A firm that hires out multi-bolt tightening stations to engine and axle plants needs an electric nutrunner spindle that is fixed in the station, with no handle or trigger. Each hire brings a new bolt pattern, another crew, rough transport and two-shift running in oil mist and metal dust at 5 to 40 °C. Spindles stand side by side, and each must follow its own bolt as it runs down. Plants want proof of torque and angle for every bolt, and the torque reading must not drift as the gearing wears. Between hires the firm's own workshop overhauls the spindles with hand tools and a press.

The existing carrier plates are 25 mm thick, with a 36 mm bore and three M8 screws on a 52 mm circle: one 45° to each side of the top, one at the bottom. Sockets take a 1/2 inch square to ISO 1174. One cable with an M32 × 1.5 nut brings power from a 570 V servo cabinet, which holds the emergency stop, and carries all signals. Exposed metal must be earthed.

The maker is a tool builder that turns, mills, grinds, cuts gears, works sheet and assembles. It buys castings, forgings, mouldings, extrusions, heat treatment, coating and electronics. Volume is 1,000 a year.

| Need | Target or limit |
|---|---|
| Tightening torque | 30 to 150 N m; 30 N m continuous |
| Output speed | 384 rpm |
| Spacing in a row | 52 mm centres |
| Length; height with cable connection | 700 mm; 140 mm |
| Mass | 6 kg |
| Axial float of socket | at least 45 mm |
| Push on bolt, any attitude, 0.5 kg socket | 15 to 100 N |
| Side load at square's shoulder | 300 N |
| Pull on cable | 150 N |
| Cable direction, spindle standing alone | settable over 280° |
| Output angle | readable to 1° |
| Overhaul interval | 500,000 tightenings |
| Works cost | €2,400 |

# The design

**Fitting 150 N m into a 52 mm row**

1. *Everything on one axis.* An offset gear head would need width that the row doesn't have. From the rear I place connector, motor, gearing, torque measurement and sprung output in line. The length limit of 700 mm allows this.

2. *A teardrop section.* The gearing needs a 43 mm bore, with long screws outside it. On a 26 mm radius, M6 holes in a round body would need over 58 mm before any wall is added. I put two screws in the upper corners and one in a wedge below. The body is then 50 mm wide and the side walls stay 3.5 mm thick at the bore. The motor, which needs no such screws, stays round at 50 mm.

**Motor and reduction**

3. *Frameless motor.* A motor with its own housing would waste the 50 mm. A bought 46 × 138 mm stator is shrunk into a tube that is also the outer skin. It gives 5.5 N m peak and 1.1 N m continuous at 12,000 rpm.

4. *Two planetary stages.* 12,000/384 asks for 31.25 to 1. In a ring of 69 teeth, one stage would leave a sun of 2.3 teeth. Suns of 12 and 19 teeth give (1 + 69/12) × (1 + 69/19) = 31.26. A higher ratio would spare the motor but push it past 12,000 rpm.

5. *Torque balance.* The motor needs 150/31.26 = 4.8 N m, or 5.3 N m at 90% efficiency, against 5.5. Continuous duty needs 30/31.26/0.9 = 1.07 N m, against 1.1. Both margins are small.

6. *Four planets in the second stage.* Each sun mesh carries 150/4.63/(4 × 0.0057 m) = 1,420 N; three planets would raise that to 1,890 N. The second faces are 24 mm wide and the first 10 mm. Each second planet puts 2,840 N on two K7×10×10 needle cages. The first stage has three planets, because four of 18 mm would overlap on its 12.3 mm orbit.

7. *One ring gear, used twice.* Different rings would suit each stage a little better. Two alike need one broach and one set of fixtures, which serves the cost aim. They are 42CrMo4 with induction-hardened teeth. Suns and planets are case-hardened 16MnCr5.

8. *A floating first carrier.* Its hub has 0.15 mm play in a bronze bush, so the second sun can settle among its four planets. The output carrier is one piece with two cheeks, since pins held at one end would tilt under 2,840 N.

**A torque reading that wear and cable can't disturb**

9. *Measure on a rotating shaft after the gears.* Motor current would include gear friction. A strained housing at the nose would avoid slip rings, but the spindle hangs from its nose: a 150 N sideways pull on the connector, 70 mm off axis, would read as 10.5 N m. I therefore gauge a shaft with a 17 mm neck. Its shear stress is 16 × 150,000/(π × 17³) = 155 MPa. Four slip rings carry the bridge.

10. *Keep thrust and side load off the neck.* Two 6805 bearings ahead of it take the thrust. Its front spline floats in the drive sleeve.

11. *Angle from a resolver on the motor.* One degree at the output is 31° there. Its stator is turned to zero and clamped.

**An output that follows the bolt**

12. *Only the output shaft slides.* Moving the whole spindle would move its mass and cable too. A splined 22 mm shaft slides 50 mm in a sleeve inside the nose. The spring rate is 79,000 × 1.4⁴/(8 × 11.6³ × 48) = 0.51 N/mm. Preloaded by 130 mm, it pushes with 66 N out and 91 N in. Shaft and socket weigh about 7 N, which leaves 59 to 98 N in any attitude, before friction. A stiffer spring with only 26 N out would let the socket lag: at a friction of 0.1, a run-down torque of 5 N m resists sliding with 5/0.012 × 0.1 = 42 N.

13. *Side load stays in the nose.* With the shaft out, 300 N acts 62.5 mm ahead of the mouth bearing. The needle cage behind it takes 300 × 62.5/22.5 = 830 N and the mouth bearing 1,130 N.

**Cables and hard use**

14. *A swivelling connector.* The elbow turns through 320°. A pin in an arc groove stops it before the leads twist too far. Motor and resolver leads go down the neck to plugs in the rear housing. The transducer lead runs outside, under an extruded channel, because the motor tube's 2 mm wall has no room for it.

15. *Modules that come apart.* Three M3 through bolts close the motor and three others hold it on the gearing, so the workshop can change a motor without opening the gears. The second-stage pins have knock-out holes.

16. *Metal where it works.* Adapter, bearing plate and spacer are 7075 to save mass. Nose and transducer body are C45: both have ground seats, and the body holds the M8 threads.

**Making it, 1,000 a year**

- Rear housing: gravity die cast in A356 round a sand core, then milled. Its hollow rises above its openings.
- Cap, swivel parts, elbow, connector shell, shields, tube and resolver clamp: turned and milled 6061.
- Rotor, carriers, measuring shaft, sleeve and output shaft: turned 42CrMo4, splined by hob or broach; all but the first carrier are then ground. The needle tracks on sleeve and output shaft and in the nose must be hardened first.
- Ring gears: bored from thick tube, milled, broached, hardened, ground.
- Suns and planets: turned, hobbed, case-hardened, ground.
- Band, lid and channel: 6063 extrusions. Plug plate and thrust ring: laser cut. Channel end: milled from glass-epoxy sheet.
- Adapter, bearing plate, spacer, nose, transducer body: turned, then milled to the teardrop. Spring guide, centring ring and bronze carrier bush: turned.
- Output spring and signal board: bought to drawing.
- Bought: motor, resolver, gauges, slip rings, insert, plugs, bearings, seals, spring washers, pins and screws.

**Assembly and service**

1. Fit the gauged shaft with its bearings in the transducer body.
2. Close guide, spring and output shaft in the sleeve. Hold the shaft in against 66 N until its snap ring sits, and again whenever the ring comes out. Add spacer and nose and fix both with two M3 × 30 screws.
3. Stack output stage, ring gears, sun and first stage from the rear. Draw them together through the adapter with three M6 × 80 screws.
4. Build the motor separately, set the resolver, and bolt the motor on.
5. Build the connector into the rear housing, plug in the leads, and close the cap with three M4 screws.
6. Fit the signal board, plug in its lead, balance the bridge, wrap sealing tape, and fit band, lid and channel. Measure each exposed metal piece against the connector's earth contact. Calibrate, and record the wind-up with the square held.

At overhaul, renew 12 g of grease in the gearing and 5 g in the nose. Hand tools and a press serve, but the stator is shrunk in and the pinion bonded, so a worn motor is swapped whole.

**Check against the brief**

| Target | Verdict |
|---|---|
| 150 N m peak, 30 N m continuous | To be tested: each relies on about 90% gear efficiency |
| 384 rpm | Met: 12,000/31.26 = 384 |
| 52 mm centres | Met: 50.8 mm over the side screw head |
| Length and height | Met: 618 mm, or about 656 mm with the connector turned back; 124 mm high |
| 6 kg | To be weighed; estimate 4.5 to 5.5 kg |
| Float | Met: 50 mm |
| Push 15 to 100 N | To be tested at the plants' run-down torques: 59 to 98 N with no torque on the spline, and 66 − 7 − 42 = 17 N with the shaft out at 5 N m and a friction of 0.1. Much above 5 N m it would fall short and the spline would need a low-friction coating, so the plants must be asked for their highest run-down torque. The 98 N leaves 2 N for the spring's tolerance: springs must be sorted by load. The spring must also be tested for fatigue, as only thin wire fits and its stress reaches 8 × 91 × 11.6/(π × 1.4³) = 980 MPa, or 1,150 MPa with the coil's curvature, which must first be set against the wire's fatigue limit |
| Side load 300 N | To be tested, with the shaft fully out |
| Cable pull 150 N | To be tested; with the connector turned back it puts about 45 N m on the motor's front joint |
| Cable direction 280° | Met: 320° standing alone |
| Angle to 1° | To be tested: the resolver is fine enough, but the two splines of the drive sleeve have about 1.4° of play together. The controller therefore counts from 10 N m, which has closed it: twice a run-down torque of 5 N m, and a third of the smallest tightening |
| Exposed metal earthed | To be tested: the earth lead ends on the rear shield, and the anodised band, lid and channel rely on their screws for contact. All exposed anodised or painted pieces are therefore masked where screws or neighbours clamp them, and each must be measured against the connector's earth contact. The channel's glued end and the signal plug, which nothing clamps, are plastic and need no earth |
| 500,000 tightenings | Not shown: at 150 N m the second sun is above its endurance limit. Its finite life and that of the planets' needles must be worked out, then tested |
| €2,400 | Not costed, which must be done before release; served by the shared ring gear, the repeated bearing sizes and the cast housing |
| Existing carrier plate | Screws met: three M8 on 2 × 26 = 52 mm. The nose is drawn at 36 mm, without clearance in the 36 mm bore, and needs a sliding tolerance |
| Oil mist, dust, 5 to 40 °C, transport | Not shown: the joints from adapter to nose need sealant. Sealing, shaking and the motor's continuous torque at 40 °C must be tested |

Weak spots:

- The second sun sets the life. Its flank stress at the worst place is estimated at 1,650 MPa at 150 N m, above an endurance limit near 1,500 MPa. It should run without limit only up to about 125 N m. If its life at 150 N m proves too short, the second stage needs wider faces.
- The front needle cage of each second planet carries more than its half, an estimated 2,050 N against a 3,600 N static rating.
- Shaft wind-up and spline backlash add to the angle reading, so the controller counts from 10 N m and takes off the wind-up recorded at calibration.
- In a 52 mm row the connectors must all point roughly forward or roughly back; turned sideways, they meet.
- The station's M8 screws also hold the nose. M8 × 40 screws close it for transport and give way to M8 × 65 in the 25 mm plate. During the change two M3 screws carry the spindle's weight; they aren't meant for its torque.
- Slip rings and brushes wear and need a look at each overhaul.

**A nose that stays on, an earth to measure, a socket to try**

With both sets of M8 screws out, the spindle would drop off its nose. Two M3 × 30 screws therefore hold nose and spacer to the transducer body, with their heads sunk below the flange so that the carrier plate lies flat. About 45 N of spindle, 0.2 m behind the joint, puts 9 N m on them. At worst, with the channel underneath, that pulls one screw with about 830 N; an M3 of class 8.8 stands 2,900 N.

The push in run-down, the spring's fatigue life and the earth of each exposed piece are still to be tested, and all three hold up release, as do the second sun's life and the missing costing. The controller's threshold is set to 10 N m before the first hire.

design.py (build123d, millimetres) builds the pieces and their assembly, and ends with product, the parts list, where each made piece names the folder of its shop programs. Its other words: bodies: what moves as one, the first standing still; joins: how the copies of a body hold; joints: a tree, each at 0 in the pose drawn; holds_by: the pair that keeps a setting, or hand, or load; lifted: off the floor for this move; stops: copies that meet at the end of a range; couples: gears, screws, belts and cables; springs: their two ends; cables: drawn only; order: each copy with the way it comes from, and how far; show: about six seconds of the product at work; stands: false if it is held, hung or bolted down; mounted: what a wall, door or bench holds; planet: wheels on a carrier; in_place: wound, tied or threaded where it sits; yearly: how many are made in a year; spec: the ratings, loads, sizes and flows of such a product; turn: leaves its place by turning; drives: what moves each axis; tools: tool points with their payload. Part 1 of 3:

FILE: design.py
"""Fixtured electric nutrunner spindle, size 50: 30 to 150 N m at 384 rpm, with a sprung 1/2 inch square drive.

Pieces on the long axis are built along z, with +y toward the cable channel and their rear face on z = 0.
A station is a distance along that axis from the rear face of the spindle.
"""

import math
from typing import NamedTuple

from build123d import *


# ---------------------------------------------------------------- fits
SLIP = 0.03  # pilots, H7/g6
RUN = 0.05  # plain bearings and bonded seats
PRESS = 0.05  # turned bushes, and plugs in their sockets
TIGHT = 0.03  # reamed seats of pins
CUP = 0.015  # ground seats of needle cups, N6
SHRINK = 0.08  # the stator in its tube: half of it is left when the motor is 80 K warm
SEAT = 0.01  # ground seats of ball bearings, k5
LEAD = 0.5  # lead-in of bores and spigots
EDGE = 0.3  # broken outer edges
CLEARANCE = {2: 2.2, 2.5: 2.9, 3: 3.4, 4: 4.5, 6: 6.4, 8: 8.4}
PITCH = {2: 0.4, 2.5: 0.45, 3: 0.5, 4: 0.7, 5: 0.8, 6: 1, 8: 1.25}
TAP_DRILL = {2: 1.6, 2.5: 2.05, 3: 2.5, 4: 3.3, 5: 4.2, 6: 5, 8: 6.8}
KEY_D, KEY_SEAT_D, KEY_L, KEY_DEPTH, KEYWAY_W, KEYWAY_DEPTH = 2, 1.985, 5, 3.5, 2.1, 1.8  # radial pins that clock the motor's pilots

# ---------------------------------------------------------------- stations of the outer seams
HOUSING_AT, MOTOR_AT, TUBE_AT, TUBE_END, ADAPTER_AT, FLANGE_AT = 6, 95, 100, 282.5, 284, 310
GEAR_AT, GEAR_L = 317, 28.5
PLATE_AT = GEAR_AT + 2 * GEAR_L
SENSOR_AT, BLOCK_AT, SPACER_AT, NOSE_FLANGE_AT, NOSE_AT = 382, 425, 454, 470, 478
NOSE_STEP, NOSE_END, SQUARE_AT, TIP = 527, 545, 600, 618

# ---------------------------------------------------------------- the teardrop section
BODY_D, ROOF_R, TIP_R, CORNER_R = 50, 33, 6.5, 2
TIP_Y = -(BODY_D / 2 - TIP_R) * math.sqrt(2)
BLANK_D = 67  # turned before the outline is milled
BOLT_R, BOLT_ANGLES = 26, (45, 135, 270)
DOWEL_D, DOWEL_FREE_D, DOWEL_R, DOWEL_ANGLE = 4, 4.1, 27.5, 70  # the pilot centres each joint and one dowel clocks it
DOWEL_PRESS_L, DOWEL_FREE_L, PLATE_DOWEL_L, FRONT_DOWEL_L, REAM_SPARE, DRILL_SPARE = 6, 4, 6, 5, 0.7, 1.5
GEAR_PILOT_D, GEAR_PILOT_L, SENSOR_PILOT_D, GEAR_ROOM_D = 43, 2, 41, 40
SCALLOP_R = 6
BAND_HEAD_D, BAND_HEAD_H = 6, 0.8  # low enough for a neighbour at 51 mm centres
AXIS_HEIGHT = BODY_D / 2 + BAND_HEAD_H

# ---------------------------------------------------------------- rear housing and cap
CAP_D, REAR_PILOT_D, REAR_ROOM_D, CAP_SPIGOT_END = 48, 42, 40, 11
CAP_NOTCH, CAP_NOTCH_DEPTH = (6, 8, 2), 1  # the pocket's depth, width and corners
CAP_NOTCH_R = CAP_D / 2 - CAP_NOTCH_DEPTH + CAP_NOTCH[0] / 2
PRY_R, PRY_L = CAP_NOTCH_R - 1.5, 1.5  # a deeper slot under each notch leaves a ledge for a blade
TIE_R, TIE_ANGLES, TIE_SEAT, TIE_HEAD_D, TIE_SEAL_T = 16.7, (30, 150, 270), 5.2, 7.5, 1
TIE_TUBE_D, TIE_TUBE_SEAT_L, TIE_TUBE_L, TIE_THREAD_END = 5, 8, 72, 20
SWIVEL_AT, BOSS_D, BOSS_TOP, BOSS_SLOPE, BOSS_SPOT_D = 31.5, 37, 42, 28, 39
BOSS_FOOT, BOSS_LEAN_AT, BOSS_BLEND_R = 10, 0.5, 3
RIDGE_FOOT, RIDGE_SHOULDER, RIDGE_TOP, RIDGE_BLEND_R = (17, 18), (8.5, 44.5), 45, 3
HOUSING_WALL, BOSS_ROOM_D, BOSS_ROOM_TOP, BOSS_BORE, BOSS_BORE_L, ROOF_END, CORE_R = 4.5, 29.6, 31.5, 30, 14, 20, 2
LOCK_D, LOCK_L, LOCK_Y, LOCK_DEPTH, LOCK_SPOT_D = 5, 10, 36.5, 2.5, 6  # the set screw that holds the swivel's bush
LOCK_AT = SWIVEL_AT + BOSS_BORE / 2 - LOCK_DEPTH + LOCK_L
RIDGE_WALL_AT, SOCKET_W, SOCKET_H, SOCKET_TOP, SOCKET_R, HOUSING_SEATS = 83, 10, 25, 40, 3.4, (6, 27)
HOUSING_KEY_AT = MOTOR_AT - 3
SIDE_SCREW_AT, SIDE_SCREW_Y, SIDE_SCREW_SEAT, SIDE_SCREW_HEAD_D = 88, 23, 12.8, 5

# ---------------------------------------------------------------- swivel and connector; sizes along the elbow run from the swivel axis
SWIVEL_ANGLE, SWIVEL_RANGE = 16, 160
CONNECTOR_Y, COLLAR_TOP, NECK_D, NECK_TOP = 70, 48.5, 26, 56
SPIGOT_D, NECK_BORE, STUB_D, STUB_PRESS, STUB_L, STUB_SEAT_L, NECK_FOOT = 20, 14, 20, 0.06, 9, 11.5, 28.5
BUSH_FOOT, NECK_FLANGE_Y, NECK_FLANGE_D = 33, 44, 32
STOP_D, STOP_L, STOP_R, STOP_SLOT_W, STOP_SLOT_DEPTH, STOP_DEPTH = 3, 8, 12.5, 3.6, 2.5, 5.7
STOP_SLOT_ANGLE = SWIVEL_RANGE - math.degrees((STOP_SLOT_W - STOP_D) / 2 / STOP_R)
SWIVEL_WASHER_H, SWIVEL_SHIM_T = 0.9, 0.5
SWIVEL_CLIP_Y = BUSH_FOOT - SWIVEL_WASHER_H - SWIVEL_SHIM_T - 1.2
SWIVEL_SEAL_Y = 37.5
COLLAR_SEAM_D, COLLAR_SEAM_DEPTH = 1.5, 0.25
ELBOW_D, ELBOW_REAR, ELBOW_FRONT, ELBOW_FLAT_END = 42, -13, 41, 20
HEEL_R = ELBOW_D / 2 + 0.05
HEEL_AT = HEEL_R + 0.05
SHELL_THREAD, COUPLING_THREAD = (30, 1), (32, 1.5)  # the cable's nut takes M32 x 1.5
INSERT_D, INSERT_AT, INSERT_END, SHELL_STEP, SHELL_NECK, COUPLING_END, SHELL_END = 26, 32, 52, 49, 53, 62, 65
INSERT_TAIL_D, INSERT_KEY_W, INSERT_KEY_R, INSERT_KEY_L, INSERT_SEAL_AT = 22, 4.2, 13.5, 5, 45  # two keys hold the insert in the elbow
SHELL_RING_D, SHELL_FLATS = 38, 36
DUST_CAP_D, DUST_RIM_D, DUST_CAP_END = 34, 42, 68.5

# ---------------------------------------------------------------- motor and resolver
STATOR_D, STATOR_BORE, STACK_AT, STACK_L, END_TURNS, AIR_GAP, MAGNET_BORE = 46, 24, 124, 138, 8, 0.5, 17
STATOR_SLOTS, POLES, MAGNET_OVERHANG, END_TURNS_D = 6, 4, 2, 37.5
TUBE_REAR_BORE, TUBE_PILOT_D, REAR_SPIGOT_L, FRONT_SPIGOT_L, TUBE_KEY_IN, TUBE_NOTCH_L = 45.3, 47, 8, 10, 2.5, 3
THROUGH_R, THROUGH_SEAT_AT, THROUGH_HEAD_D = 21, 98.5, 6  # M3 through bolts, in grooves of the stator
MOTOR_BOLT_ANGLES, MOTOR_BOLT_L, MOTOR_THREAD_L = (45, 165, 285), 180, 7.5  # these close the motor
MOUNT_BOLT_ANGLES, MOUNT_BOLT_L, MOUNT_THREAD_L = (105, 225, 345), 195, 11  # these hold it on the adapter
RESOLVER_AT, RESOLVER_D, RESOLVER_L, RESOLVER_BORE = 76, 26.5, 16, 8  # size 11
RESOLVER_PROUD, RESOLVER_HUB_L, RESOLVER_FLAT, RESOLVER_LEAD_R = 0.2, 1.5, 3.3, 10.7  # its stator stands proud, so that the clamp bears on it
PHASING_ANGLE = 30  # its lead swings so far each way in the clamp, whose three positions then reach any zero of the four poles
REAR_BEARING_AT, FRONT_BEARING_AT, SEAL_AT, MOTOR_NOSE_END = 100, 277, 293.5, 301
MOTOR_PILOT_D, MOTOR_PILOT_END, MOTOR_KEY_AT = 36, 292, 288
ROTOR_AT, ROTOR_END, ROTOR_THREAD, ADAPTER_WALL_AT = 70, 301.5, (6, 1), 315.5
CLAMP_R, CLAMP_ANGLES, CLAMP_T, CLAMP_D, LUG_R, CLAMP_FILLET, PLUG_PLATE_T = 16.5, (90, 210, 330), 2, 27.5, 2.8, 3.5, 1
CLAMP_END = RESOLVER_AT - RESOLVER_PROUD
CLAMP_AT = CLAMP_END - CLAMP_T
STANDOFF_L = 20
LEAD_HOLE_D, LEAD_R, LEAD_ANGLES, EARTH_ANGLE, LUG_T, LUG_L = 5, 17, (60, 120), 0, 0.8, 5
MOTOR_SOCKET, RESOLVER_SOCKET = (0, 3.5, 10, 7), (0, -5.5, 9, 4.5)  # x, y, width, height
PANEL_PLAY = 0.2
PLUG_PLATE_AT = CLAMP_AT - STANDOFF_L - PLUG_PLATE_T

# ---------------------------------------------------------------- gearing: 6.75 to 1 on three planets, then 4.63 to 1 on four
MODULE, PRESSURE_ANGLE, BACKLASH, SPLINE_BACKLASH, RING_TEETH = 0.6, 20, 0.04, 0.15, 69
PINION_TEETH, PINION_SHIFT, FIRST_TEETH, SUN_TEETH, SECOND_TEETH = 12, 0.5, 28, 19, 25
FIRST_STAGE, SECOND_STAGE = 1 + RING_TEETH / PINION_TEETH, 1 + RING_TEETH / SUN_TEETH
FIRST_ORBIT_R, SECOND_ORBIT_R = [MODULE * (RING_TEETH - teeth) / 2 for teeth in (FIRST_TEETH, SECOND_TEETH)]
FIRST_ANGLES, SECOND_ANGLES, CARRIER_PHASE = (0, 120, 240), (0, 90, 180, 270), 90
PINION_PHASE = CARRIER_PHASE + 180 / PINION_TEETH
PIN_D, PLANET_BORE, NEEDLES_L, WASHER_D, FIRST_WASHER_T, SECOND_WASHER_T, PLANET_PLAY = 7, 10, 10, 13, 1, 0.5, 0.1
FIRST_FACE, SECOND_FACE, FIRST_PLANET_AT, SECOND_PLANET_AT = 10, 24, 321, 347.75
PINION_AT, PINION_END, PINION_STUB_D, PINION_SOCKET_AT, SUN_AT, SUN_END, SUN_STUB_D = 291, 331.5, 8.3, 290, 333, 372, 11.8
THRUST_RING_D, THRUST_RING_T, SUN_HOLE_D = 39.8, 1, 14
CARRIER_D, FIRST_CARRIER_D, CARRIER_HUB_D, BUSH_D, CAGE_AT, CARRIER_FACE = 39, 36, 15, 17, 341, 338.6
CARRIER_AT = FIRST_PLANET_AT + FIRST_FACE + PLANET_PLAY + FIRST_WASHER_T
POSTS_AT = SECOND_PLANET_AT - PLANET_PLAY - SECOND_WASHER_T
POSTS_END = SECOND_PLANET_AT + SECOND_FACE + PLANET_PLAY + SECOND_WASHER_T
CARRIER_END = POSTS_AT - 0.75
CAGE_WINDOW, WINDOW_FLOOR = (17.4, POSTS_END - POSTS_AT, 2.2), 4  # width, length and corners; from the axis
SUN_ROOM_D, CAGE_END, PIN_HOLE_END, FIRST_PIN_L, SECOND_PIN_L = 16.5, 380, 377.5, 18, 36
KNOCK_OUT_D, KNOCK_OUT_R = 2.5, 15.3  # a punch drives the second pins out again
CAGE_SEAT_L = POSTS_AT - CAGE_AT + 0.5
HUB_END, PLATE_WALL_AT, PLATE_SPIGOT_L = 392, 380.4, 1.5

# ---------------------------------------------------------------- transducer
BAND_WALL, BAND_GAP, BAND_SCREW_AT, BAND_SCREW_OFF = 1, 0.5, 387, 2
BAND_SEAL_T = 0.5  # as squeezed
BAND_SEAT = BAND_WALL + BAND_SEAL_T
BAND_SEAM, BAND_SEAM_ANGLE, BAND_TOP_SCREW_ANGLE = 0.4, -55, 95.5
WAIST_D, WAIST_AT, WAIST_END, SENSOR_BORE, SENSOR_PILOT_END = 44, 392, 421, 34, 389.1
GAUGE_NECK_D, GAUGE_AT, SLIP_RING_AT, SLIP_RING_L, SLIP_RING_D, SLIP_RING_BORE = 17, 397.5, 403, 13, 28, 22
GAUGE_FILLET = 1.5  # the neck runs out into both shoulders, clear of the gauges
SENSOR_BEARING_AT, MEASURING_END, DRIVE_SPLINE_AT, NOSE_SPIGOT_AT = 418, 450.3, 441, 450
BOARD_FLAT_Y, BOARD_FLAT_AT, BOARD_FLAT_END, BOARD_SPACER_L, BOARD_T, BOARD_CORNER_R = 19.5, 393, 417, 3, 1.6, 1.5
BOARD_W, BOARD_L, BOARD_MID, BOARD_SCREW_X, BOARD_SCREW_STATIONS = 30, 26, 406.5, 8.5, (397, 413.5)
BOARD_SOCKET_AT, BOARD_PLUG_AT, BOARD_PLUG_L, GROMMET_AT, GROMMET_HOLE_D = 397, 399.6, 2, 406, 6
BRUSH_WINDOW, BRUSH_PITCH, BRUSH_X = (9, 14, 2.2), 2.54, 2
BRUSH_AT = SLIP_RING_AT + SLIP_RING_L / 2
BOARD_Y = BOARD_FLAT_Y + BOARD_SPACER_L
FRONT_THREAD_L, FRONT_THREAD_SPARE = 18, 2.5
KEEPER_R, KEEPER_ANGLES, KEEPER_SEAT, KEEPER_HEAD_D, KEEPER_THREAD_L = 27.5, (90, 110), 3.5, 6, 11  # M3 screws that hold the nose while the M8 screws are out

# ---------------------------------------------------------------- nose and output
NOSE_D, NOSE_TIP_D, SHAFT_D, TRAVEL = 36, 34, 22, 50
SQUARE, SQUARE_CORNERS_D, SQUARE_L, PIN_HOLE_D, PIN_HOLE_FROM_TIP = 12.7, 16.5, 14, 4, 7.5  # ISO 1174, 1/2 inch
SQUARE_ANGLE, RUN_OUT_R, SHOULDER_R = 45, 3, 1.2
SLEEVE_D, SLEEVE_AT, SLEEVE_END, NOSE_SEAT_AT, SHAFT_AT, SHAFT_SPLINE_L = 30, 432, 528.5, 528.8, 504.5, 20
SLEEVE_TIP_D, SLEEVE_STEP, SLEEVE_CAGE_D, SLEEVE_CAGE_L = 28, 506, 32, 17  # seat of a needle cage
MOUTH_BEARING_AT, MOUTH_BEARING_D, MOUTH_BEARING_L = 530.5, 28, 14
SLEEVE_CAGE_AT, SLEEVE_CAGE_END = SLEEVE_STEP + 0.5, SLEEVE_STEP + SLEEVE_CAGE_L + 1
GUIDE_D, GUIDE_L, GUIDE_HEAD_T, SPRING_ROOM_D, SPRING_END = 9, 75, 2.5, 14, 592
SPRING_D, SPRING_WIRE, SPRING_COILS, SPRING_FREE = 13, 1.4, 48, 268  # 66 N out, 91 N in
SPRING_AT = SHAFT_AT - TRAVEL
GUIDE_AT = SPRING_AT - GUIDE_HEAD_T
SNAP_RING_AT = SHAFT_AT + SHAFT_SPLINE_L
JOURNAL_AT = SNAP_RING_AT + 3

# ---------------------------------------------------------------- cable channel
CHANNEL_AT, CHANNEL_W, CHANNEL_WALL, CHANNEL_TOP, CHANNEL_R = 96, 16, 1.5, 44, 2.5
CHANNEL_NOTCH_END, CHANNEL_NOTCH_DEPTH, CHANNEL_SCREWS = 118, 3, (287, 378)
CHANNEL_STEP_AT = FLANGE_AT - 0.2
CHANNEL_END_T, CHANNEL_SEAT_D, CHANNEL_THREAD_L, CHANNEL_SPACERS = 3, 6.5, 10, (18, 10)
CHANNEL_SEATS = [CHANNEL_TOP - CHANNEL_WALL - length for length in CHANNEL_SPACERS]
CHANNEL_INSIDE = CHANNEL_W - 2 * CHANNEL_WALL
CHANNEL_FOOT = math.sqrt((BODY_D / 2) ** 2 - (CHANNEL_INSIDE / 2) ** 2)
CHANNEL_STEP = math.sqrt(ROOF_R**2 - (CHANNEL_INSIDE / 2) ** 2)


# ================================================================ teeth
class Teeth(NamedTuple):
    """Involute teeth, the first on +x. An inner gear or spline is given by the broach that cuts it."""

    count: int
    shift: float
    root_d: float
    tip_d: float
    thinner: float


def hobbed(count, shift=0.0):
    return Teeth(count, shift, MODULE * (count - 2.5 + 2 * shift), MODULE * (count + 2 + 2 * shift), BACKLASH)


def socket_for(teeth, play=0.2):
    return Teeth(teeth.count, teeth.shift, round(teeth.root_d + 0.46, 1), teeth.tip_d + play, 0)


PINION, SUN = hobbed(PINION_TEETH, PINION_SHIFT)._replace(tip_d=8.9), hobbed(SUN_TEETH)
FIRST_GEAR, SECOND_GEAR = hobbed(FIRST_TEETH), hobbed(SECOND_TEETH)
RING = Teeth(RING_TEETH, 0, MODULE * (RING_TEETH - 2), MODULE * (RING_TEETH + 2.5), -BACKLASH)
HUB_SPLINE, DRIVE_SPLINE = hobbed(32), hobbed(40, -0.25)._replace(tip_d=24.7, thinner=SPLINE_BACKLASH)
COUPLING_SPLINE = DRIVE_SPLINE._replace(tip_d=24.5)  # it floats in the sleeve, so that no side load reaches the measuring shaft
PINION_SOCKET, SUN_SOCKET = socket_for(PINION._replace(tip_d=PINION_STUB_D)), socket_for(SUN._replace(tip_d=SUN_STUB_D))
HUB_SOCKET = socket_for(HUB_SPLINE)
DRIVE_SOCKET = socket_for(DRIVE_SPLINE, 0.1)._replace(root_d=23)  # it centres the output shaft on its tips; the bore is that of the guide's circlip


def polar(radius, degrees):
    return radius * math.cos(math.radians(degrees)), radius * math.sin(math.radians(degrees))


def flank(teeth, steps=2):
    """Radius and half angle of a tooth, from its root to its tip."""
    alpha = math.radians(PRESSURE_ANGLE)
    pitch_r = MODULE * teeth.count / 2
    base_r = pitch_r * math.cos(alpha)
    thick = MODULE * (math.pi / 2 + 2 * teeth.shift * math.tan(alpha)) - teeth.thinner
    first = max(base_r, teeth.root_d / 2)
    points = []
    for k in range(steps + 1):
        r = first + (teeth.tip_d / 2 - first) * k / steps
        roll = math.acos(base_r / r)
        points.append((r, math.degrees(thick / 2 / pitch_r + math.tan(alpha) - alpha - math.tan(roll) + roll)))
    return [(teeth.root_d / 2, points[0][1])] * (first > teeth.root_d / 2) + points


def toothed(teeth, turn=0, z=0):
    side, step = flank(teeth), 360 / teeth.count
    with BuildSketch(Plane.XY.offset(z)) as wheel:
        with BuildLine():
            for k in range(teeth.count):
                mid = turn + k * step
                for way in (-1, 1):
                    points = [polar(r, mid + way * half) for r, half in side]
                    if len(points) > 3:
                        Line(*points[:2])
                    ThreePointArc(*points[-3:])
                (root, foot), (tip, land) = side[0], side[-1]
                Line(polar(tip, mid - land), polar(tip, mid + land))
                ThreePointArc(polar(root, mid + foot), polar(root, mid + step / 2), polar(root, mid + step - foot))
        make_face()
    return wheel.sketch


def tooth_gaps(teeth, z=0):
    with BuildSketch() as gaps:
        Circle(teeth.tip_d / 2 + 1)
        add(toothed(teeth._replace(tip_d=teeth.tip_d + 0.1)), mode=Mode.SUBTRACT)
    return gaps.sketch.moved(Location((0, 0, z)))


# ================================================================ turned sections
class Turning(NamedTuple):
    """A half section, rear to front. Corners are (diameter, station) or (diameter, station, chamfer); grooves and recesses (diameter, from, to)."""

    outside: list
    inside: list = []
    grooves: list = []
    recesses: list = []

    @property
    def start(self):
        return self.outside[0][1]

    @property
    def end(self):
        return self.outside[-1][1]

    def contour(self, corners):
        """Radius and z of a run of corners, with its chamfers cut."""
        outer = corners is self.outside
        run = [(c[0] / 2, c[1] - self.start) for c in corners]
        run = [(0 if outer else 99, run[0][1]), *run, (0 if outer else 99, run[-1][1])]
        points = []
        for before, here, after, corner in zip(run, run[1:], run[2:], corners):
            for other in (before, after) if len(corner) > 2 else ():
                part = corner[2] / math.dist(here, other)
                points.append((here[0] + (other[0] - here[0]) * part, here[1] + (other[1] - here[1]) * part))
            points += [here] * (len(corner) == 2)
        return points


def half_section(turning):
    outside, inside = turning.contour(turning.outside), turning.contour(turning.inside) if turning.inside else []
    length = turning.end - turning.start
    front = [] if inside and inside[-1][1] == length else [(0, length)]
    rear = [] if inside and inside[0][1] == 0 else [(0, 0)]
    with BuildSketch(Plane.XZ) as section:
        with BuildLine():
            Polyline(*outside, *front, *inside[::-1], *rear, close=True)
        make_face()
        for d, a, b in turning.grooves:
            with Locations((d / 2, a - turning.start)):
                Rectangle(BLANK_D, b - a, align=(Align.MIN, Align.MIN), mode=Mode.SUBTRACT)
        for d, a, b in turning.recesses:
            with Locations((0, a - turning.start)):
                Rectangle(d / 2, b - a, align=(Align.MIN, Align.MIN), mode=Mode.SUBTRACT)
    return section.sketch


def point_of(d, angle=140):
    """The length of a drill's point."""
    return d / 2 / math.tan(math.radians(angle / 2))


def thread_relief(thread):
    return thread[0] - 1.5 * thread[1]


REAR_CAP = Turning(
    [(CAP_D, 0, 0.8), (CAP_D, HOUSING_AT, EDGE), (REAR_PILOT_D - RUN, HOUSING_AT), (REAR_PILOT_D - RUN, CAP_SPIGOT_END, LEAD)],
    [(0, 4), (24, 4), (24, CAP_SPIGOT_END, LEAD)],
    grooves=[(39.6, 7.3, 9.3)],  # O-ring 39 x 1.5
)
SWIVEL_BUSH = Turning(
    [(BOSS_BORE - SLIP, BUSH_FOOT, EDGE), (BOSS_BORE - SLIP, BOSS_TOP), (BOSS_D, BOSS_TOP, EDGE), (BOSS_D, COLLAR_TOP, LEAD)],
    [(SPIGOT_D, BUSH_FOOT), (SPIGOT_D, NECK_FLANGE_Y, LEAD), (NECK_FLANGE_D + 0.4, NECK_FLANGE_Y), (NECK_FLANGE_D + 0.4, COLLAR_TOP, EDGE)],
)
SWIVEL_NECK = Turning(
    [(SPIGOT_D - RUN, NECK_FOOT, LEAD), (SPIGOT_D - RUN, NECK_FLANGE_Y), (NECK_FLANGE_D, NECK_FLANGE_Y, EDGE), (NECK_FLANGE_D, COLLAR_TOP, EDGE),
     (NECK_D, COLLAR_TOP), (NECK_D, NECK_TOP), (STUB_D + STUB_PRESS, NECK_TOP), (STUB_D + STUB_PRESS, NECK_TOP + STUB_L, LEAD)],
    [(NECK_BORE, NECK_FOOT, LEAD), (NECK_BORE, NECK_TOP + STUB_L, LEAD)],
    grooves=[(19, SWIVEL_CLIP_Y, SWIVEL_CLIP_Y + 1.3), (17.6, SWIVEL_SEAL_Y - 1, SWIVEL_SEAL_Y + 1)],  # DIN 471 20 x 1.2 and O-ring 17 x 1.5
)
ELBOW = Turning(
    [(ELBOW_D, ELBOW_REAR), (ELBOW_D, ELBOW_FRONT, 0.8)],
    [(0, -6 - point_of(17)), (17, -6), (17, 12), (INSERT_TAIL_D, 17), (INSERT_TAIL_D, INSERT_AT, EDGE),
     (SHELL_THREAD[0], INSERT_AT), (SHELL_THREAD[0], ELBOW_FRONT, EDGE)],
    recesses=[(SHELL_THREAD[0] + 0.4, INSERT_AT, INSERT_AT + 2.5)],
)
SHELL = Turning(
    [(SHELL_THREAD[0], INSERT_AT + 0.5, 0.7), (SHELL_THREAD[0], ELBOW_FRONT), (SHELL_RING_D, ELBOW_FRONT, EDGE), (SHELL_RING_D, SHELL_STEP, 0.8), (35, SHELL_STEP),
     (35, SHELL_NECK, LEAD), (COUPLING_THREAD[0], SHELL_NECK), (COUPLING_THREAD[0], COUPLING_END, 1), (29.6, COUPLING_END), (29.6, SHELL_END, LEAD)],
    [(INSERT_D, INSERT_AT + 0.5, LEAD), (INSERT_D, INSERT_END + RUN), (24.5, INSERT_END + RUN), (24.5, SHELL_END, LEAD)],
    grooves=[(thread_relief(SHELL_THREAD), ELBOW_FRONT - 2, ELBOW_FRONT), (29.6, SHELL_NECK, SHELL_NECK + 3)],
)
REAR_SHIELD_END, FRONT_SHIELD_AT = TUBE_AT + REAR_SPIGOT_L, TUBE_END - FRONT_SPIGOT_L
RESOLVER_SEAT_END, REAR_BEARING_END = CLAMP_END + RESOLVER_L, REAR_BEARING_AT + 6
REAR_SHIELD = Turning(
    [(REAR_PILOT_D - RUN, RESOLVER_AT, LEAD), (REAR_PILOT_D - RUN, MOTOR_AT), (BODY_D, MOTOR_AT, EDGE), (BODY_D, TUBE_AT, LEAD),
     (TUBE_PILOT_D - RUN, TUBE_AT), (TUBE_PILOT_D - RUN, REAR_SHIELD_END, LEAD)],
    [(RESOLVER_D, RESOLVER_AT, EDGE), (RESOLVER_D, RESOLVER_SEAT_END), (17.5, RESOLVER_SEAT_END), (17.5, REAR_BEARING_AT - 1.4),
     (22, REAR_BEARING_AT - 1.4), (22, REAR_SHIELD_END, 1)],  # a 6900 bearing floats in it
)
RESOLVER_CLAMP = Turning(  # its hood keeps the leads off the rotor's nut
    [(16, ROTOR_AT - 2, LEAD), (16, CLAMP_AT), (2 * (CLAMP_R + LUG_R) + 0.4, CLAMP_AT), (2 * (CLAMP_R + LUG_R) + 0.4, CLAMP_END)],
    [(0, ROTOR_AT - 1), (14, ROTOR_AT - 1), (14, CLAMP_END - 0.8), (17, CLAMP_END - 0.8), (17, CLAMP_END)],
)
MOTOR_TUBE = Turning(
    [(BODY_D, TUBE_AT), (BODY_D, TUBE_END)],
    [(TUBE_PILOT_D, TUBE_AT, EDGE), (TUBE_PILOT_D, REAR_SHIELD_END + 0.5), (TUBE_REAR_BORE, REAR_SHIELD_END + 0.5), (TUBE_REAR_BORE, STACK_AT),
     (STATOR_D - SHRINK, STACK_AT), (STATOR_D - SHRINK, FRONT_SHIELD_AT - 2.5), (TUBE_PILOT_D, FRONT_SHIELD_AT - 0.5), (TUBE_PILOT_D, TUBE_END, EDGE)],
)
FRONT_SHIELD = Turning(
    [(TUBE_PILOT_D - RUN, FRONT_SHIELD_AT, LEAD), (TUBE_PILOT_D - RUN, TUBE_END), (BODY_D, TUBE_END, EDGE), (BODY_D, ADAPTER_AT, EDGE),
     (MOTOR_PILOT_D - SLIP, ADAPTER_AT), (MOTOR_PILOT_D - SLIP, MOTOR_PILOT_END, 1), (31, MOTOR_PILOT_END), (31, MOTOR_NOSE_END, 0.8)],
    [(32, FRONT_SHIELD_AT, LEAD), (32, FRONT_BEARING_AT + 9), (24, FRONT_BEARING_AT + 9),
     (24, SEAL_AT), (26, SEAL_AT), (26, MOTOR_NOSE_END, LEAD)],  # 6002 bearing and seal
    recesses=[(33.7, FRONT_BEARING_AT - 1.3, FRONT_BEARING_AT)],  # DIN 472 32 x 1.2
)
MAGNET_END, RESOLVER_SEAT_AT = STACK_AT + STACK_L + MAGNET_OVERHANG, RESOLVER_AT + 0.5
ROTOR_SHAFT = Turning(
    [(ROTOR_THREAD[0], ROTOR_AT, 0.7), (ROTOR_THREAD[0], RESOLVER_SEAT_AT), (RESOLVER_BORE - SLIP, RESOLVER_SEAT_AT, EDGE),
     (RESOLVER_BORE - SLIP, RESOLVER_AT + RESOLVER_L), (10 + SEAT, RESOLVER_AT + RESOLVER_L, EDGE), (10 + SEAT, REAR_BEARING_END),
     (13, REAR_BEARING_END, EDGE), (13, STACK_AT - MAGNET_OVERHANG), (MAGNET_BORE - RUN, STACK_AT - MAGNET_OVERHANG, LEAD),
     (MAGNET_BORE - RUN, MAGNET_END), (19.5, MAGNET_END, EDGE), (19.5, FRONT_BEARING_AT, EDGE), (15 + SEAT, FRONT_BEARING_AT), (15 + SEAT, ROTOR_END, 0.8)],
    [(0, PINION_SOCKET_AT - 3.2 - point_of(PINION_SOCKET.root_d)), (PINION_SOCKET.root_d, PINION_SOCKET_AT - 3.2), (PINION_SOCKET.root_d, ROTOR_END)],
    grooves=[(4.6, RESOLVER_AT - RESOLVER_HUB_L, RESOLVER_SEAT_AT), (14.3, FRONT_BEARING_AT + 9, FRONT_BEARING_AT + 10.1)],
    recesses=[(9, PINION_SOCKET_AT - 3, PINION_SOCKET_AT)],  # room for the broach's chips
)
SPIGOT_L = GEAR_PILOT_L - 0.2
ADAPTER = Turning(
    [(BODY_D, ADAPTER_AT, EDGE), (BODY_D, FLANGE_AT), (BLANK_D, FLANGE_AT), (BLANK_D, GEAR_AT),
     (GEAR_PILOT_D - SLIP, GEAR_AT), (GEAR_PILOT_D - SLIP, GEAR_AT + SPIGOT_L, LEAD)],
    [(MOTOR_PILOT_D, ADAPTER_AT, LEAD), (MOTOR_PILOT_D, ADAPTER_WALL_AT), (SUN_HOLE_D, ADAPTER_WALL_AT), (SUN_HOLE_D, GEAR_AT + SPIGOT_L, LEAD)],
)
RING_GEAR = Turning(
    [(BLANK_D, 0), (BLANK_D, GEAR_L)],
    [(GEAR_PILOT_D, 0, EDGE), (GEAR_PILOT_D, GEAR_PILOT_L), (RING.root_d, GEAR_PILOT_L),
     (RING.root_d, GEAR_L - GEAR_PILOT_L), (GEAR_PILOT_D, GEAR_L - GEAR_PILOT_L), (GEAR_PILOT_D, GEAR_L, EDGE)],
)
CENTRING_RING = Turning(
    [(GEAR_PILOT_D - SLIP, -1.75, EDGE), (GEAR_PILOT_D - SLIP, 1.75, EDGE)], [(GEAR_ROOM_D, -1.75), (GEAR_ROOM_D, 1.75)],
)
PINION_BLANK, SUN_BLANK = [  # the teeth are stubbed where they serve as a spline, and the step seats on what drives them
    Turning([(stub, start, LEAD), (stub, step), (teeth.tip_d, step), (teeth.tip_d, end, LEAD)])
    for teeth, stub, start, step, end in ((PINION, PINION_STUB_D, PINION_AT, ROTOR_END, PINION_END), (SUN, SUN_STUB_D, SUN_AT, CARRIER_END, SUN_END))]
FIRST_PLANET, SECOND_PLANET = [  # the needles run in the hardened bore
    Turning([(teeth.tip_d, 0, EDGE), (teeth.tip_d, face, EDGE)], [(PLANET_BORE, 0, EDGE), (PLANET_BORE, face, EDGE)])
    for teeth, face in ((FIRST_GEAR, FIRST_FACE), (SECOND_GEAR, SECOND_FACE))]
FIRST_CARRIER = Turning(  # its hub has play in the bush, so that the sun finds the middle of its four planets
    [(FIRST_CARRIER_D, CARRIER_AT, LEAD), (FIRST_CARRIER_D, CARRIER_FACE, LEAD), (CARRIER_HUB_D - 0.15, CARRIER_FACE), (CARRIER_HUB_D - 0.15, CARRIER_END, EDGE)],
    [(SUN_SOCKET.root_d, CARRIER_AT), (SUN_SOCKET.root_d, CARRIER_END)],
)
CARRIER_BUSH = Turning(  # its flange keeps the second pins in
    [(22, CARRIER_FACE + 0.3), (22, CAGE_AT), (BUSH_D + PRESS, CAGE_AT), (BUSH_D + PRESS, POSTS_AT - 0.15, EDGE)],
    [(CARRIER_HUB_D, CARRIER_FACE + 0.3, LEAD), (CARRIER_HUB_D, POSTS_AT - 0.15)],
)
OUTPUT_CARRIER = Turning(
    [(CARRIER_D, CAGE_AT, EDGE), (CARRIER_D, CAGE_END, LEAD), (28, CAGE_END), (28, SENSOR_AT), (25 + SEAT, SENSOR_AT), (25 + SEAT, HUB_END, LEAD)],
    [(0, CAGE_END - 1), (HUB_SOCKET.root_d, CAGE_END - 1), (HUB_SOCKET.root_d, HUB_END)],
    grooves=[(23.9, SENSOR_AT + 7, SENSOR_AT + 8.3)],  # DIN 471 25 x 1.2
    recesses=[(21, CAGE_END, SENSOR_AT)],  # room for the broach's chips
)
BEARING_PLATE = Turning(
    [(GEAR_PILOT_D - SLIP, PLATE_AT - PLATE_SPIGOT_L, EDGE), (GEAR_PILOT_D - SLIP, PLATE_AT), (BLANK_D, PLATE_AT),
     (BLANK_D, SENSOR_AT), (SENSOR_PILOT_D - SLIP, SENSOR_AT), (SENSOR_PILOT_D - SLIP, SENSOR_PILOT_END - 0.2, LEAD)],
    [(GEAR_ROOM_D, PLATE_AT - PLATE_SPIGOT_L), (GEAR_ROOM_D, PLATE_WALL_AT), (SENSOR_BORE, PLATE_WALL_AT),
     (SENSOR_BORE, SENSOR_AT), (37, SENSOR_AT), (37, SENSOR_PILOT_END - 0.2, LEAD)],  # seat of a 6805 bearing
)
SENSOR_BODY = Turning(
    [(BLANK_D, SENSOR_AT), (BLANK_D, SPACER_AT)],
    [(SENSOR_PILOT_D, SENSOR_AT, LEAD), (SENSOR_PILOT_D, SENSOR_PILOT_END), (SENSOR_BORE + 0.5, SENSOR_PILOT_END),
     (SENSOR_BORE + 0.5, SENSOR_BEARING_AT), (37, SENSOR_BEARING_AT), (37, NOSE_SPIGOT_AT - 0.2, LEAD),
     (SENSOR_PILOT_D, NOSE_SPIGOT_AT - 0.2), (SENSOR_PILOT_D, SPACER_AT, LEAD)],  # seat of two 6805 bearings
    grooves=[(WAIST_D, WAIST_AT, WAIST_END)],
    recesses=[(39, SLEEVE_AT, SLEEVE_AT + 1.6)],  # DIN 472 37 x 1.5
)
MEASURING_SHAFT = Turning(
    [(HUB_SPLINE.tip_d, SENSOR_AT + 0.5, LEAD), (HUB_SPLINE.tip_d, HUB_END), (SLIP_RING_BORE - RUN, SLIP_RING_AT),
     (SLIP_RING_BORE - RUN, SLIP_RING_AT + SLIP_RING_L), (28.5, SLIP_RING_AT + SLIP_RING_L, EDGE), (28.5, SENSOR_BEARING_AT),
     (25 + SEAT, SENSOR_BEARING_AT), (25 + SEAT, SLEEVE_AT), (COUPLING_SPLINE.tip_d, DRIVE_SPLINE_AT), (COUPLING_SPLINE.tip_d, MEASURING_END, LEAD)],
    grooves=[(GAUGE_NECK_D, HUB_END, SLIP_RING_AT), (22, SLEEVE_AT, DRIVE_SPLINE_AT)],
)
SPACER = Turning([(BLANK_D, SPACER_AT), (BLANK_D, NOSE_FLANGE_AT)], [(SENSOR_PILOT_D, SPACER_AT, LEAD), (SENSOR_PILOT_D, NOSE_FLANGE_AT, LEAD)])
NOSE = Turning(  # 36 pilot for the carrier plate of the station
    [(SENSOR_PILOT_D - SLIP, NOSE_SPIGOT_AT, LEAD), (SENSOR_PILOT_D - SLIP, NOSE_FLANGE_AT), (BLANK_D, NOSE_FLANGE_AT),
     (BLANK_D, NOSE_AT), (NOSE_D, NOSE_AT), (NOSE_D, NOSE_STEP - 1), (NOSE_TIP_D, NOSE_STEP + 1), (NOSE_TIP_D, NOSE_END, 0.8)],
    [(37 - CUP, NOSE_SPIGOT_AT, LEAD), (37 - CUP, NOSE_SPIGOT_AT + 20.5), (SLEEVE_CAGE_D, NOSE_SPIGOT_AT + 20.5, LEAD), (SLEEVE_CAGE_D, SLEEVE_CAGE_END),
     (SLEEVE_TIP_D + 1, SLEEVE_CAGE_END), (SLEEVE_TIP_D + 1, NOSE_SEAT_AT), (SHAFT_D + 1.5, NOSE_SEAT_AT), (SHAFT_D + 1.5, MOUTH_BEARING_AT),
     (MOUTH_BEARING_D - CUP, MOUTH_BEARING_AT), (MOUTH_BEARING_D - CUP, NOSE_END, LEAD)],  # an HK3020, a needle cage and an HK2214
)
SLEEVE = Turning(
    [(27.6, SLEEVE_AT), (27.6, SLEEVE_AT + 2.5), (SLEEVE_D, SLEEVE_AT + 4.5), (SLEEVE_D, SLEEVE_STEP, LEAD),
     (SLEEVE_TIP_D, SLEEVE_STEP), (SLEEVE_TIP_D, SLEEVE_END, LEAD)],
    [(25.4, SLEEVE_AT), (25.4, DRIVE_SPLINE_AT - 0.5), (DRIVE_SOCKET.root_d, DRIVE_SPLINE_AT - 0.5),
     (DRIVE_SOCKET.root_d, SNAP_RING_AT), (25.2, SNAP_RING_AT), (25.2, SLEEVE_END)],
    recesses=[(24.1, GUIDE_AT - 1.2, GUIDE_AT + 0.1), (26.2, SNAP_RING_AT - 0.1, SNAP_RING_AT + 1.2)],  # DIN 472 23 x 1.2 and snap ring
)
OUTPUT_SHAFT = Turning(
    [(DRIVE_SPLINE.tip_d, SHAFT_AT, LEAD), (DRIVE_SPLINE.tip_d, SNAP_RING_AT), (SHAFT_D, SNAP_RING_AT),
     (SHAFT_D, SQUARE_AT, 0.8), (SQUARE_CORNERS_D, SQUARE_AT), (SQUARE_CORNERS_D, TIP, 1.5)],
    [(SPRING_ROOM_D, SHAFT_AT, LEAD), (SPRING_ROOM_D, SPRING_END), (0, SPRING_END)],
    grooves=[(21.3, SNAP_RING_AT, JOURNAL_AT)],  # the snap ring closes into it on its way in
)
SPRING_GUIDE = Turning([(22.8, GUIDE_AT, EDGE), (22.8, SPRING_AT, EDGE), (GUIDE_D, SPRING_AT), (GUIDE_D, SPRING_AT + GUIDE_L, 1.5)])

BOLTS = [polar(BOLT_R, a) for a in BOLT_ANGLES]
DOWEL = polar(DOWEL_R, DOWEL_ANGLE)
KEEPERS = [polar(KEEPER_R, a) for a in KEEPER_ANGLES]
COLLAR_SEAMS = [polar((BOSS_D + COLLAR_SEAM_D) / 2 - COLLAR_SEAM_DEPTH, a) for a in (0, 180)]
TIES = [polar(TIE_R, a) for a in TIE_ANGLES]
CLAMPS = [polar(CLAMP_R, a) for a in CLAMP_ANGLES]
LEAD_HOLES = [polar(LEAD_R, a) for a in LEAD_ANGLES]
EARTH = polar(LEAD_R, EARTH_ANGLE)
FIRST_PINS, SECOND_PINS = [polar(FIRST_ORBIT_R, a) for a in FIRST_ANGLES], [polar(SECOND_ORBIT_R, a) for a in SECOND_ANGLES]
KNOCK_OUTS = [polar(KNOCK_OUT_R, a) for a in SECOND_ANGLES]
MOTOR_BOLTS, MOUNT_BOLTS = [[polar(THROUGH_R, a) for a in angles] for angles in (MOTOR_BOLT_ANGLES, MOUNT_BOLT_ANGLES)]
REAR_KEYS = [(180, REAR_PILOT_D, HOUSING_KEY_AT), (90, TUBE_PILOT_D, TUBE_AT + TUBE_KEY_IN)]  # direction, pilot and station
FRONT_KEYS = [(90, TUBE_PILOT_D, TUBE_END - TUBE_KEY_IN), (180, MOTOR_PILOT_D, MOTOR_KEY_AT)]
BOARD_SCREWS = [(side * BOARD_SCREW_X, station) for station in BOARD_SCREW_STATIONS for side in (-1, 1)]
BRUSHES = [(k - 1.5) * BRUSH_PITCH for k in range(4)]
LID_SCREWS = [(0, BODY_D / 2, BAND_SCREW_OFF), (-45, BODY_D / 2, -BAND_SCREW_OFF)]  # a face's direction and distance, and the way along it
BAND_TOP_SCREW = (BAND_TOP_SCREW_ANGLE, ROOF_R, 0)  # under the channel
BAND_SCREWS = [BAND_TOP_SCREW, *LID_SCREWS]
SHIELD_THREADS = [(4, TIE_THREAD_END, TIES), (2.5, 6.5, CLAMPS), (3, 7, [EARTH])]  # size, depth, places


# ================================================================ shared features
UP = (Align.CENTER, Align.CENTER, Align.MIN)
DOWN = (Align.CENTER, Align.CENTER, Align.MAX)


def teardrop(inset=0.0, z=0.0):
    """The body's section: a round roof, two flats, and a right-angled wedge tangent to the motor's diameter."""
    r, roof, tip = BODY_D / 2 - inset, ROOF_R - inset, TIP_R - inset
    eaves = math.sqrt(roof**2 - r**2)
    tip_x, tip_drop = polar(tip, -45)
    with BuildSketch(Plane.XY.offset(z)) as outline:
        with BuildLine():
            ThreePointArc((r, eaves), (0, roof), (-r, eaves))
            for side in (1, -1):
                Line((side * r, eaves), (side * r, 0))
                ThreePointArc(*[(side * x, y) for x, y in (polar(r, 0), polar(r, -20), polar(r, -45))])
                Line((side * polar(r, -45)[0], polar(r, -45)[1]), (side * tip_x, TIP_Y + tip_drop))
            ThreePointArc((tip_x, TIP_Y + tip_drop), (0, TIP_Y - tip), (-tip_x, TIP_Y + tip_drop))
        make_face()
        fillet(outline.vertices().filter_by(lambda v: abs(v.Y - eaves) < 0.01), CORNER_R - inset * 0.5)
    return outline.sketch


def teardrop_block(start, end, inset=0.0):
    """A length of the section with its edges broken."""
    with BuildPart() as block:
        extrude(teardrop(inset, start), end - start, dir=(0, 0, 1))
        ends = block.edges().group_by(Axis.Z)
        chamfer(ends[0] + ends[-1], EDGE)
    return block.part


def beyond_teardrop(start, end, inset=0.0):
    """What the mill takes off a turned blank between two heights."""
    with BuildPart() as waste:
        with Locations((0, 0, (start + end) / 2)):
            Cylinder(BLANK_D, end - start)
        add(teardrop_block(start, end, inset), mode=Mode.SUBTRACT)
    return waste.part


def blind_hole(d, depth, drill=None, spare=DRILL_SPARE):
    """A tapped or reamed hole down from z = 0, with the drill's run-out under it."""
    drill = drill or TAP_DRILL[d]
    with BuildPart() as hole:
        with BuildSketch(Plane.XZ):
            Polygon((0, 0), (0, -depth - spare - point_of(drill)), (drill / 2, -depth - spare), (drill / 2, -depth), (d / 2, -depth), (d / 2, 0), align=None)
        revolve(axis=Axis.Z)
    return hole.part


def reaming_drill(d):
    return round(d - 0.2, 1)


def reamed_hole(d, depth):
    return blind_hole(d, depth, reaming_drill(d), REAM_SPARE)


def with_lead_in(hole, d):
    with BuildPart() as chamfered:
        add(hole)
        Cone(d / 2, d / 2 + EDGE, EDGE, align=(Align.CENTER, Align.CENTER, Align.MAX))
    return chamfered.part


def dowel_seat():
    """The dowel is pressed down to its floor."""
    return with_lead_in(reamed_hole(DOWEL_D - TIGHT, DOWEL_PRESS_L), DOWEL_D - TIGHT)


def dowel_hole(length):
    """It takes so much of a dowel with play."""
    return with_lead_in(blind_hole(DOWEL_FREE_D, length, DOWEL_FREE_D, LEAD), DOWEL_FREE_D)


def key_plane(direction, pilot, station, start=0.0):
    return Plane((*polar(pilot / 2, direction), station - start), x_dir=(0, 0, 1), z_dir=(*polar(1, direction), 0))


def keyway(direction, pilot):
    """The section of a groove in a bore, for a clocking pin."""
    with BuildSketch() as groove:
        with Locations(polar(pilot / 2 + KEYWAY_DEPTH - KEYWAY_W / 2 - 1.5, direction)):
            SlotCenterToCenter(3, KEYWAY_W, rotation=direction)
    return groove.sketch


def from_below(z=0.0):
    return Plane((0, 0, z), x_dir=(1, 0, 0), z_dir=(0, 0, -1))

def from_top(y, z=0.0):
    """A plane across the channel's side: its x is x, and its y runs toward the rear."""
    return Plane((0, y, z), x_dir=(1, 0, 0), z_dir=(0, 1, 0))


def flipped(places):
    return [(x, -y) for x, y in places]


def band_screw_plane(direction, distance, along, z, inset=0.0):
    x, y = polar(distance - inset, direction)
    dx, dy = polar(along, direction + 90)
    return Plane((x + dx, y + dy, z), x_dir=(0, 0, 1), z_dir=(*polar(1, direction), 0))


# ================================================================ rear end
def make_rear_cap():
    with BuildPart() as cap:
        revolve(half_section(REAR_CAP), Axis.Z)
        with Locations(from_below()), Locations(*flipped(TIES)):
            CounterBoreHole(CLEARANCE[4] / 2, TIE_HEAD_D / 2, TIE_SEAT)
        for radius, depth in ((CAP_NOTCH_R, HOUSING_AT), (PRY_R, PRY_L)):
            with BuildSketch(Plane.XY.offset(HOUSING_AT)):
                with PolarLocations(radius, 2):
                    RectangleRounded(*CAP_NOTCH)
            extrude(amount=-depth, mode=Mode.SUBTRACT)
    return cap.part


def sloping_boss(d, top):
    """The swivel boss: upright in front, and leaning back as it falls into the tube."""
    z, slope = SWIVEL_AT - HOUSING_AT, math.tan(math.radians(BOSS_SLOPE))
    top_back, foot_back = [z - BOSS_LEAN_AT - (BOSS_TOP - y) * slope for y in (top, BOSS_FOOT)]
    with BuildPart() as boss:
        with BuildSketch(from_top(top, z)):
            Circle(d / 2)
            Rectangle(d, d, align=(Align.CENTER, Align.MAX), mode=Mode.INTERSECT)
        extrude(amount=BOSS_FOOT - top)
        with BuildSketch(Plane.YZ):
            Polygon((top, z), (BOSS_FOOT, z), (BOSS_FOOT, foot_back), (top, top_back), align=None)
        extrude(amount=d / 2, both=True)
        with BuildSketch(from_top(top, top_back)):
            Circle(d / 2)
            Rectangle(d, d, align=(Align.CENTER, Align.MIN), mode=Mode.INTERSECT)
        extrude(amount=math.hypot(top - BOSS_FOOT, top_back - foot_back), dir=(0, -1, -slope))
    return boss.part


def housing_skin(stock=0.0):
    """The outside of the casting, with stock on its ends."""
    length, swivel = MOTOR_AT - HOUSING_AT, SWIVEL_AT - HOUSING_AT
    (foot_x, foot_y), (top_x, top_y) = RIDGE_FOOT, RIDGE_SHOULDER
    with BuildPart() as skin:
        with BuildSketch(Plane.XY.offset(length + stock)), Locations(Rot(0, 0, -90)):
            Circle(BODY_D / 2)
        extrude(amount=-length - stock - BODY_D / 2)
        add(sloping_boss(BOSS_D, BOSS_TOP))
        fillet(skin.edges().filter_by_position(Axis.Y, BOSS_FOOT, BODY_D / 2 + 0.1).filter_by(lambda e: abs(math.hypot(*tuple(e @ 0.5)[:2]) - BODY_D / 2) < 0.01), BOSS_BLEND_R)
        with BuildSketch(Plane.XY.offset(swivel + 1)) as ridge:
            Polygon((foot_x, foot_y), (top_x, top_y), (0, RIDGE_TOP), (-top_x, top_y), (-foot_x, foot_y), align=None)
            fillet(ridge.vertices().filter_by(lambda v: abs(v.Y - top_y) < 0.01), 3)
            Circle(BODY_D / 2 - 0.05)
            fillet(ridge.vertices().filter_by(lambda v: abs(v.Y - foot_y) < 2), RIDGE_BLEND_R)
        extrude(amount=length - swivel - 1 + stock)
        split(bisect_by=Plane.XY.offset(-stock))
    return skin.part


def housing_room(past=0.0):
    """What the sand core leaves hollow."""
    swivel, wall_at = SWIVEL_AT - HOUSING_AT, RIDGE_WALL_AT - HOUSING_AT
    (foot_x, foot_y), (top_x, top_y) = RIDGE_FOOT, RIDGE_SHOULDER
    top = RIDGE_TOP - HOUSING_WALL
    with BuildPart() as room:
        with BuildSketch(Plane.XY.offset(swivel)):
            Polygon((foot_x - 3.5, foot_y - 4), (top_x - 3.5, top), (3.5 - top_x, top), (3.5 - foot_x, foot_y - 4), align=None)
        extrude(amount=wall_at - swivel)
        with BuildSketch(Plane.YZ):
            Polygon((BOSS_ROOM_TOP, 0), (RIDGE_TOP, 0), (RIDGE_TOP, swivel + ROOF_END + RIDGE_TOP - BOSS_ROOM_TOP), (BOSS_ROOM_TOP, swivel + ROOF_END), align=None)
        extrude(amount=BODY_D, both=True, mode=Mode.SUBTRACT)  # under the swivel the roof stays thick
        fillet(room.edges().filter_by(lambda e: e.center().Y > foot_y and e.center().Z > swivel + 1), CORE_R)
        with BuildPart() as dome:
            add(sloping_boss(BOSS_ROOM_D, BOSS_ROOM_TOP))
            fillet(dome.faces().sort_by(Axis.Y)[-1].edges(), CORE_R)
        split(bisect_by=Plane.XY.offset(CAP_SPIGOT_END - HOUSING_AT + 3))
        with BuildSketch(Plane.XY.offset(-past)):
            Circle(REAR_ROOM_D / 2)
        extrude(amount=MOTOR_AT - HOUSING_AT + 2 * past)
    return room.part


def make_rear_housing():
    length, swivel = MOTOR_AT - HOUSING_AT, SWIVEL_AT - HOUSING_AT
    with BuildPart() as housing:
        add(housing_skin())
        add(housing_room(), mode=Mode.SUBTRACT)
        for face, depth in zip((from_below(), Plane.XY.offset(length)), HOUSING_SEATS):
            with Locations(face):
                CounterSinkHole(REAR_PILOT_D / 2, REAR_PILOT_D / 2 + LEAD, counter_sink_angle=90, depth=LEAD + 0.01)
                Cylinder(REAR_PILOT_D / 2, 2 * depth, mode=Mode.SUBTRACT)
        with BuildSketch(from_top(BOSS_TOP, swivel)):
            Circle(BOSS_SPOT_D / 2)
        extrude(amount=RIDGE_TOP, mode=Mode.SUBTRACT)
        with Locations(from_top(BOSS_TOP, swivel)):
            CounterSinkHole(BOSS_BORE / 2, BOSS_BORE / 2 + LEAD, counter_sink_angle=90, depth=BOSS_BORE_L)
        with Locations((0, LOCK_Y, RIDGE_WALL_AT - HOUSING_AT)):  # reached through the socket's window
            CounterBoreHole(LOCK_D / 2, LOCK_SPOT_D / 2, RIDGE_WALL_AT - LOCK_AT, depth=RIDGE_WALL_AT - SWIVEL_AT)
        extrude(keyway(*REAR_KEYS[0][:2]).moved(Pos(0, 0, length)), MOTOR_AT - HOUSING_KEY_AT + KEY_D, dir=(0, 0, -1), mode=Mode.SUBTRACT)
        with BuildSketch(Plane.XY.offset(length)):
            with Locations((0, SOCKET_TOP)):
                RectangleRounded(SOCKET_W, SOCKET_H, SOCKET_R, align=(Align.CENTER, Align.MAX))
        extrude(amount=RIDGE_WALL_AT - MOTOR_AT - 1, mode=Mode.SUBTRACT)
        for side in (1, -1):
            with Locations(Plane((side * BODY_D / 2, SIDE_SCREW_Y, SIDE_SCREW_AT - HOUSING_AT), z_dir=(side, 0, 0))):
                CounterBoreHole(CLEARANCE[2.5] / 2, SIDE_SCREW_HEAD_D / 2, BODY_D / 2 - SIDE_SCREW_SEAT, depth=BODY_D / 2)
    return housing.part


def make_swivel_bush():
    with BuildPart() as bush:
        revolve(half_section(SWIVEL_BUSH), Axis.Z)
        with Locations((0, STOP_R, NECK_FLANGE_Y - BUSH_FOOT)):
            add(reamed_hole(STOP_D - TIGHT, STOP_DEPTH), mode=Mode.SUBTRACT)
        with Locations(key_plane(270, BOSS_BORE, LOCK_Y, BUSH_FOOT)):
            Hole(LOCK_D / 2 + 0.05, depth=LOCK_DEPTH)  # the set screw's tip stands in it
        with Locations(*[(x, y, BOSS_TOP - BUSH_FOOT) for x, y in COLLAR_SEAMS]):
            Cylinder(COLLAR_SEAM_D / 2, COLLAR_TOP - BOSS_TOP, align=UP, mode=Mode.SUBTRACT)
    return bush.part


def stop_track():
    with BuildSketch(Plane.XY.offset(NECK_FLANGE_Y - NECK_FOOT)) as track:
        with BuildLine(mode=Mode.PRIVATE) as arc:
            CenterArc((0, 0), STOP_R, 90 - STOP_SLOT_ANGLE, 2 * STOP_SLOT_ANGLE)
        SlotArc(arc.line.edge(), STOP_SLOT_W)
    return track.sketch


def make_swivel_neck():
    with BuildPart() as neck:
        revolve(half_section(SWIVEL_NECK), Axis.Z)
        extrude(stop_track(), STOP_SLOT_DEPTH, dir=(0, 0, 1), mode=Mode.SUBTRACT)
    return neck.part


def insert_keys(play=0.0):
    with BuildSketch() as keys:
        SlotOverall(2 * INSERT_KEY_R - play, INSERT_KEY_W - play)
    return keys.sketch
